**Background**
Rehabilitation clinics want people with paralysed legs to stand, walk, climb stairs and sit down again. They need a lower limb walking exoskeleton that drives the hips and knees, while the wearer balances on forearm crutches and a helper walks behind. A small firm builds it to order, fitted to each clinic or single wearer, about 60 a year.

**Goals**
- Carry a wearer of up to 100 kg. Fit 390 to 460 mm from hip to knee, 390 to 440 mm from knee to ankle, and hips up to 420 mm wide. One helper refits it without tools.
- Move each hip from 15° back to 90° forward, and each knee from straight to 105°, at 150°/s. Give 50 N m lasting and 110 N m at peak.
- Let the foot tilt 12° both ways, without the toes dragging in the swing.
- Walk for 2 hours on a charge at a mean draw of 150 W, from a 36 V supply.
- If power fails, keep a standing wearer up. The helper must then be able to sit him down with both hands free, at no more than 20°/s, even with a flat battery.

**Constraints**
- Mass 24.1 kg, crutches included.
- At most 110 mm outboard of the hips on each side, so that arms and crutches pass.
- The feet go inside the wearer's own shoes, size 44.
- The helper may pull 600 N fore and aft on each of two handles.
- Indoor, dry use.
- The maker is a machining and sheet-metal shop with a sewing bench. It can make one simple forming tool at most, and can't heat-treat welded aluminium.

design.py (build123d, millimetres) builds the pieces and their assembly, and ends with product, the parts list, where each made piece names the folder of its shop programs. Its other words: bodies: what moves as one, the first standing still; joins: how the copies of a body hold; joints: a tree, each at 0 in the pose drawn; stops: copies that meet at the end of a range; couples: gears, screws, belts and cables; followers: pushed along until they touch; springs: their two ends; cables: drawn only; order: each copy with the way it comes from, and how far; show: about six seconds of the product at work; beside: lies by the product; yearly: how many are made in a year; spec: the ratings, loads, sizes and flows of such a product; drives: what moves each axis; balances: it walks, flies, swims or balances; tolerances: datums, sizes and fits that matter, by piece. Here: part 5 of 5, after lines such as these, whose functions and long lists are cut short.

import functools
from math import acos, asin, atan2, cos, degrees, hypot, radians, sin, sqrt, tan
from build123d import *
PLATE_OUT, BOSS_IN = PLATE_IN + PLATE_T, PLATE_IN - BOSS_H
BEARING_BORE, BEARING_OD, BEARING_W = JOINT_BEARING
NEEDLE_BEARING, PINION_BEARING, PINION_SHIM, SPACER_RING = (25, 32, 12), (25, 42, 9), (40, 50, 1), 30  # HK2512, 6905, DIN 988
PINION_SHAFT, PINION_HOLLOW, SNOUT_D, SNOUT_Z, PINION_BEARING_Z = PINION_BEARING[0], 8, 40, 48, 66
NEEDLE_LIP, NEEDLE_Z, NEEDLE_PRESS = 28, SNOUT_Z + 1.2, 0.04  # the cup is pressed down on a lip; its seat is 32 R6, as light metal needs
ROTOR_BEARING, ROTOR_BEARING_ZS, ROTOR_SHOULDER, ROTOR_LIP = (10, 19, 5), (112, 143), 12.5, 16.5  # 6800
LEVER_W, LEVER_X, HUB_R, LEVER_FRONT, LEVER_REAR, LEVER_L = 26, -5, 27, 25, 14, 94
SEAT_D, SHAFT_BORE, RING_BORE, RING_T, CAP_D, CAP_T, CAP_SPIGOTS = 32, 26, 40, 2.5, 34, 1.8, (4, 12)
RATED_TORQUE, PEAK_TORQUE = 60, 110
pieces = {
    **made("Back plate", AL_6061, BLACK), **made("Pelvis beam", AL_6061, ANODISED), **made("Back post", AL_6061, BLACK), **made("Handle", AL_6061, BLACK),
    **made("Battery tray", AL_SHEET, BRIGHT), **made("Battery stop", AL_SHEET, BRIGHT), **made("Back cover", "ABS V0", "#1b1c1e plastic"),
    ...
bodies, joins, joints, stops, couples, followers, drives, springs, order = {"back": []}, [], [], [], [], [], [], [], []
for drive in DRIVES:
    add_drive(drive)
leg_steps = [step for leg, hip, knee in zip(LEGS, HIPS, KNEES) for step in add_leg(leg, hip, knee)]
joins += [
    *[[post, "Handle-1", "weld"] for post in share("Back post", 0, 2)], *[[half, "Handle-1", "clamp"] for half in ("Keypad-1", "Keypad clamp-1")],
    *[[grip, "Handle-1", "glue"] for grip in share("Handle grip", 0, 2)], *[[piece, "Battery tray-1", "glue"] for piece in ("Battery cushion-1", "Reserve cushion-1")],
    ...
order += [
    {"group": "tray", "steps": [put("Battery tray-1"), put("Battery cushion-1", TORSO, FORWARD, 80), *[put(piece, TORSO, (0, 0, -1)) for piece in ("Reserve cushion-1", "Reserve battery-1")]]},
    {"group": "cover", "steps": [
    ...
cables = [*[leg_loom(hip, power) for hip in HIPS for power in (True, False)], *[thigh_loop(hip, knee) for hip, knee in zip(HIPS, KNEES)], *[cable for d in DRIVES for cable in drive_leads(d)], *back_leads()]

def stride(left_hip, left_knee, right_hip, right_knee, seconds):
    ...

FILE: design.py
product = {
    "name": "Lower limb walking exoskeleton",
    "yearly": 60,
    "pieces": pieces,
    "bodies": bodies,
    "joins": joins,
    "joints": joints,
    "stops": stops,
    "couples": couples,
    "followers": followers,
    "drives": drives,
    "springs": springs,
    "cables": cables,
    "order": order,
    "tolerances": {
        "Output shaft": {"features": [*[{"at": [BEARING_BORE / 2, 0, z * (BOSS_IN + 3)], "size": [0, 0.015]} for z in (-1, 1)], {"at": [SEAT_D / 2 + 0.025, 0, LEVER_X], "size": "js6"}]},
        "Reducer housing": {"features": [{"at": [0, 0, SNOUT_Z + 6], "d": NEEDLE_BEARING[1] - NEEDLE_PRESS, "size": [-0.005, 0.011]}, {"at": [0, 0, PINION_BEARING_Z + 4], "d": PINION_BEARING[1], "size": "H7"}]},
        "Rotor shaft": {"features": [{"at": [ROTOR_BEARING[0] / 2, 0, z + 2], "size": [0, 0.012]} for z in ROTOR_BEARING_ZS]},
        **{f"{plate} plate {hand}": {"features": [{"at": [out * side * (BOSS_IN + 3), 0, 0], "d": BEARING_OD, "size": [-0.025, 0]}]} for plate, out in (("Outer", 1), ("Inner", -1)) for hand, side in (("A", 1), ("B", -1))}},
    "balances": True,
    "beside": ["Left crutch-1", "Right crutch-1"],
    "show": [stride(-12, 2, 16, 4, 0.8), stride(14, 62, 2, 2, 0.7), stride(34, 40, -2, 2, 0.4), stride(16, 4, -12, 2, 0.5), stride(2, 2, 14, 62, 0.7),
             stride(2, 2, 66, 80, 0.9), stride(2, 2, 2, 2, 0.8), stride(66, 80, 2, 2, 0.9), stride(2, 2, 30, 35, 0.8)],
    "spec": {"grams": 24100, "volts": 36, "watts": 150, "run_hours": 2,
             "loads": [{"joint": f"left {joint}", "newton_metres": PEAK_TORQUE} for joint in ("hip", "knee")]},
}
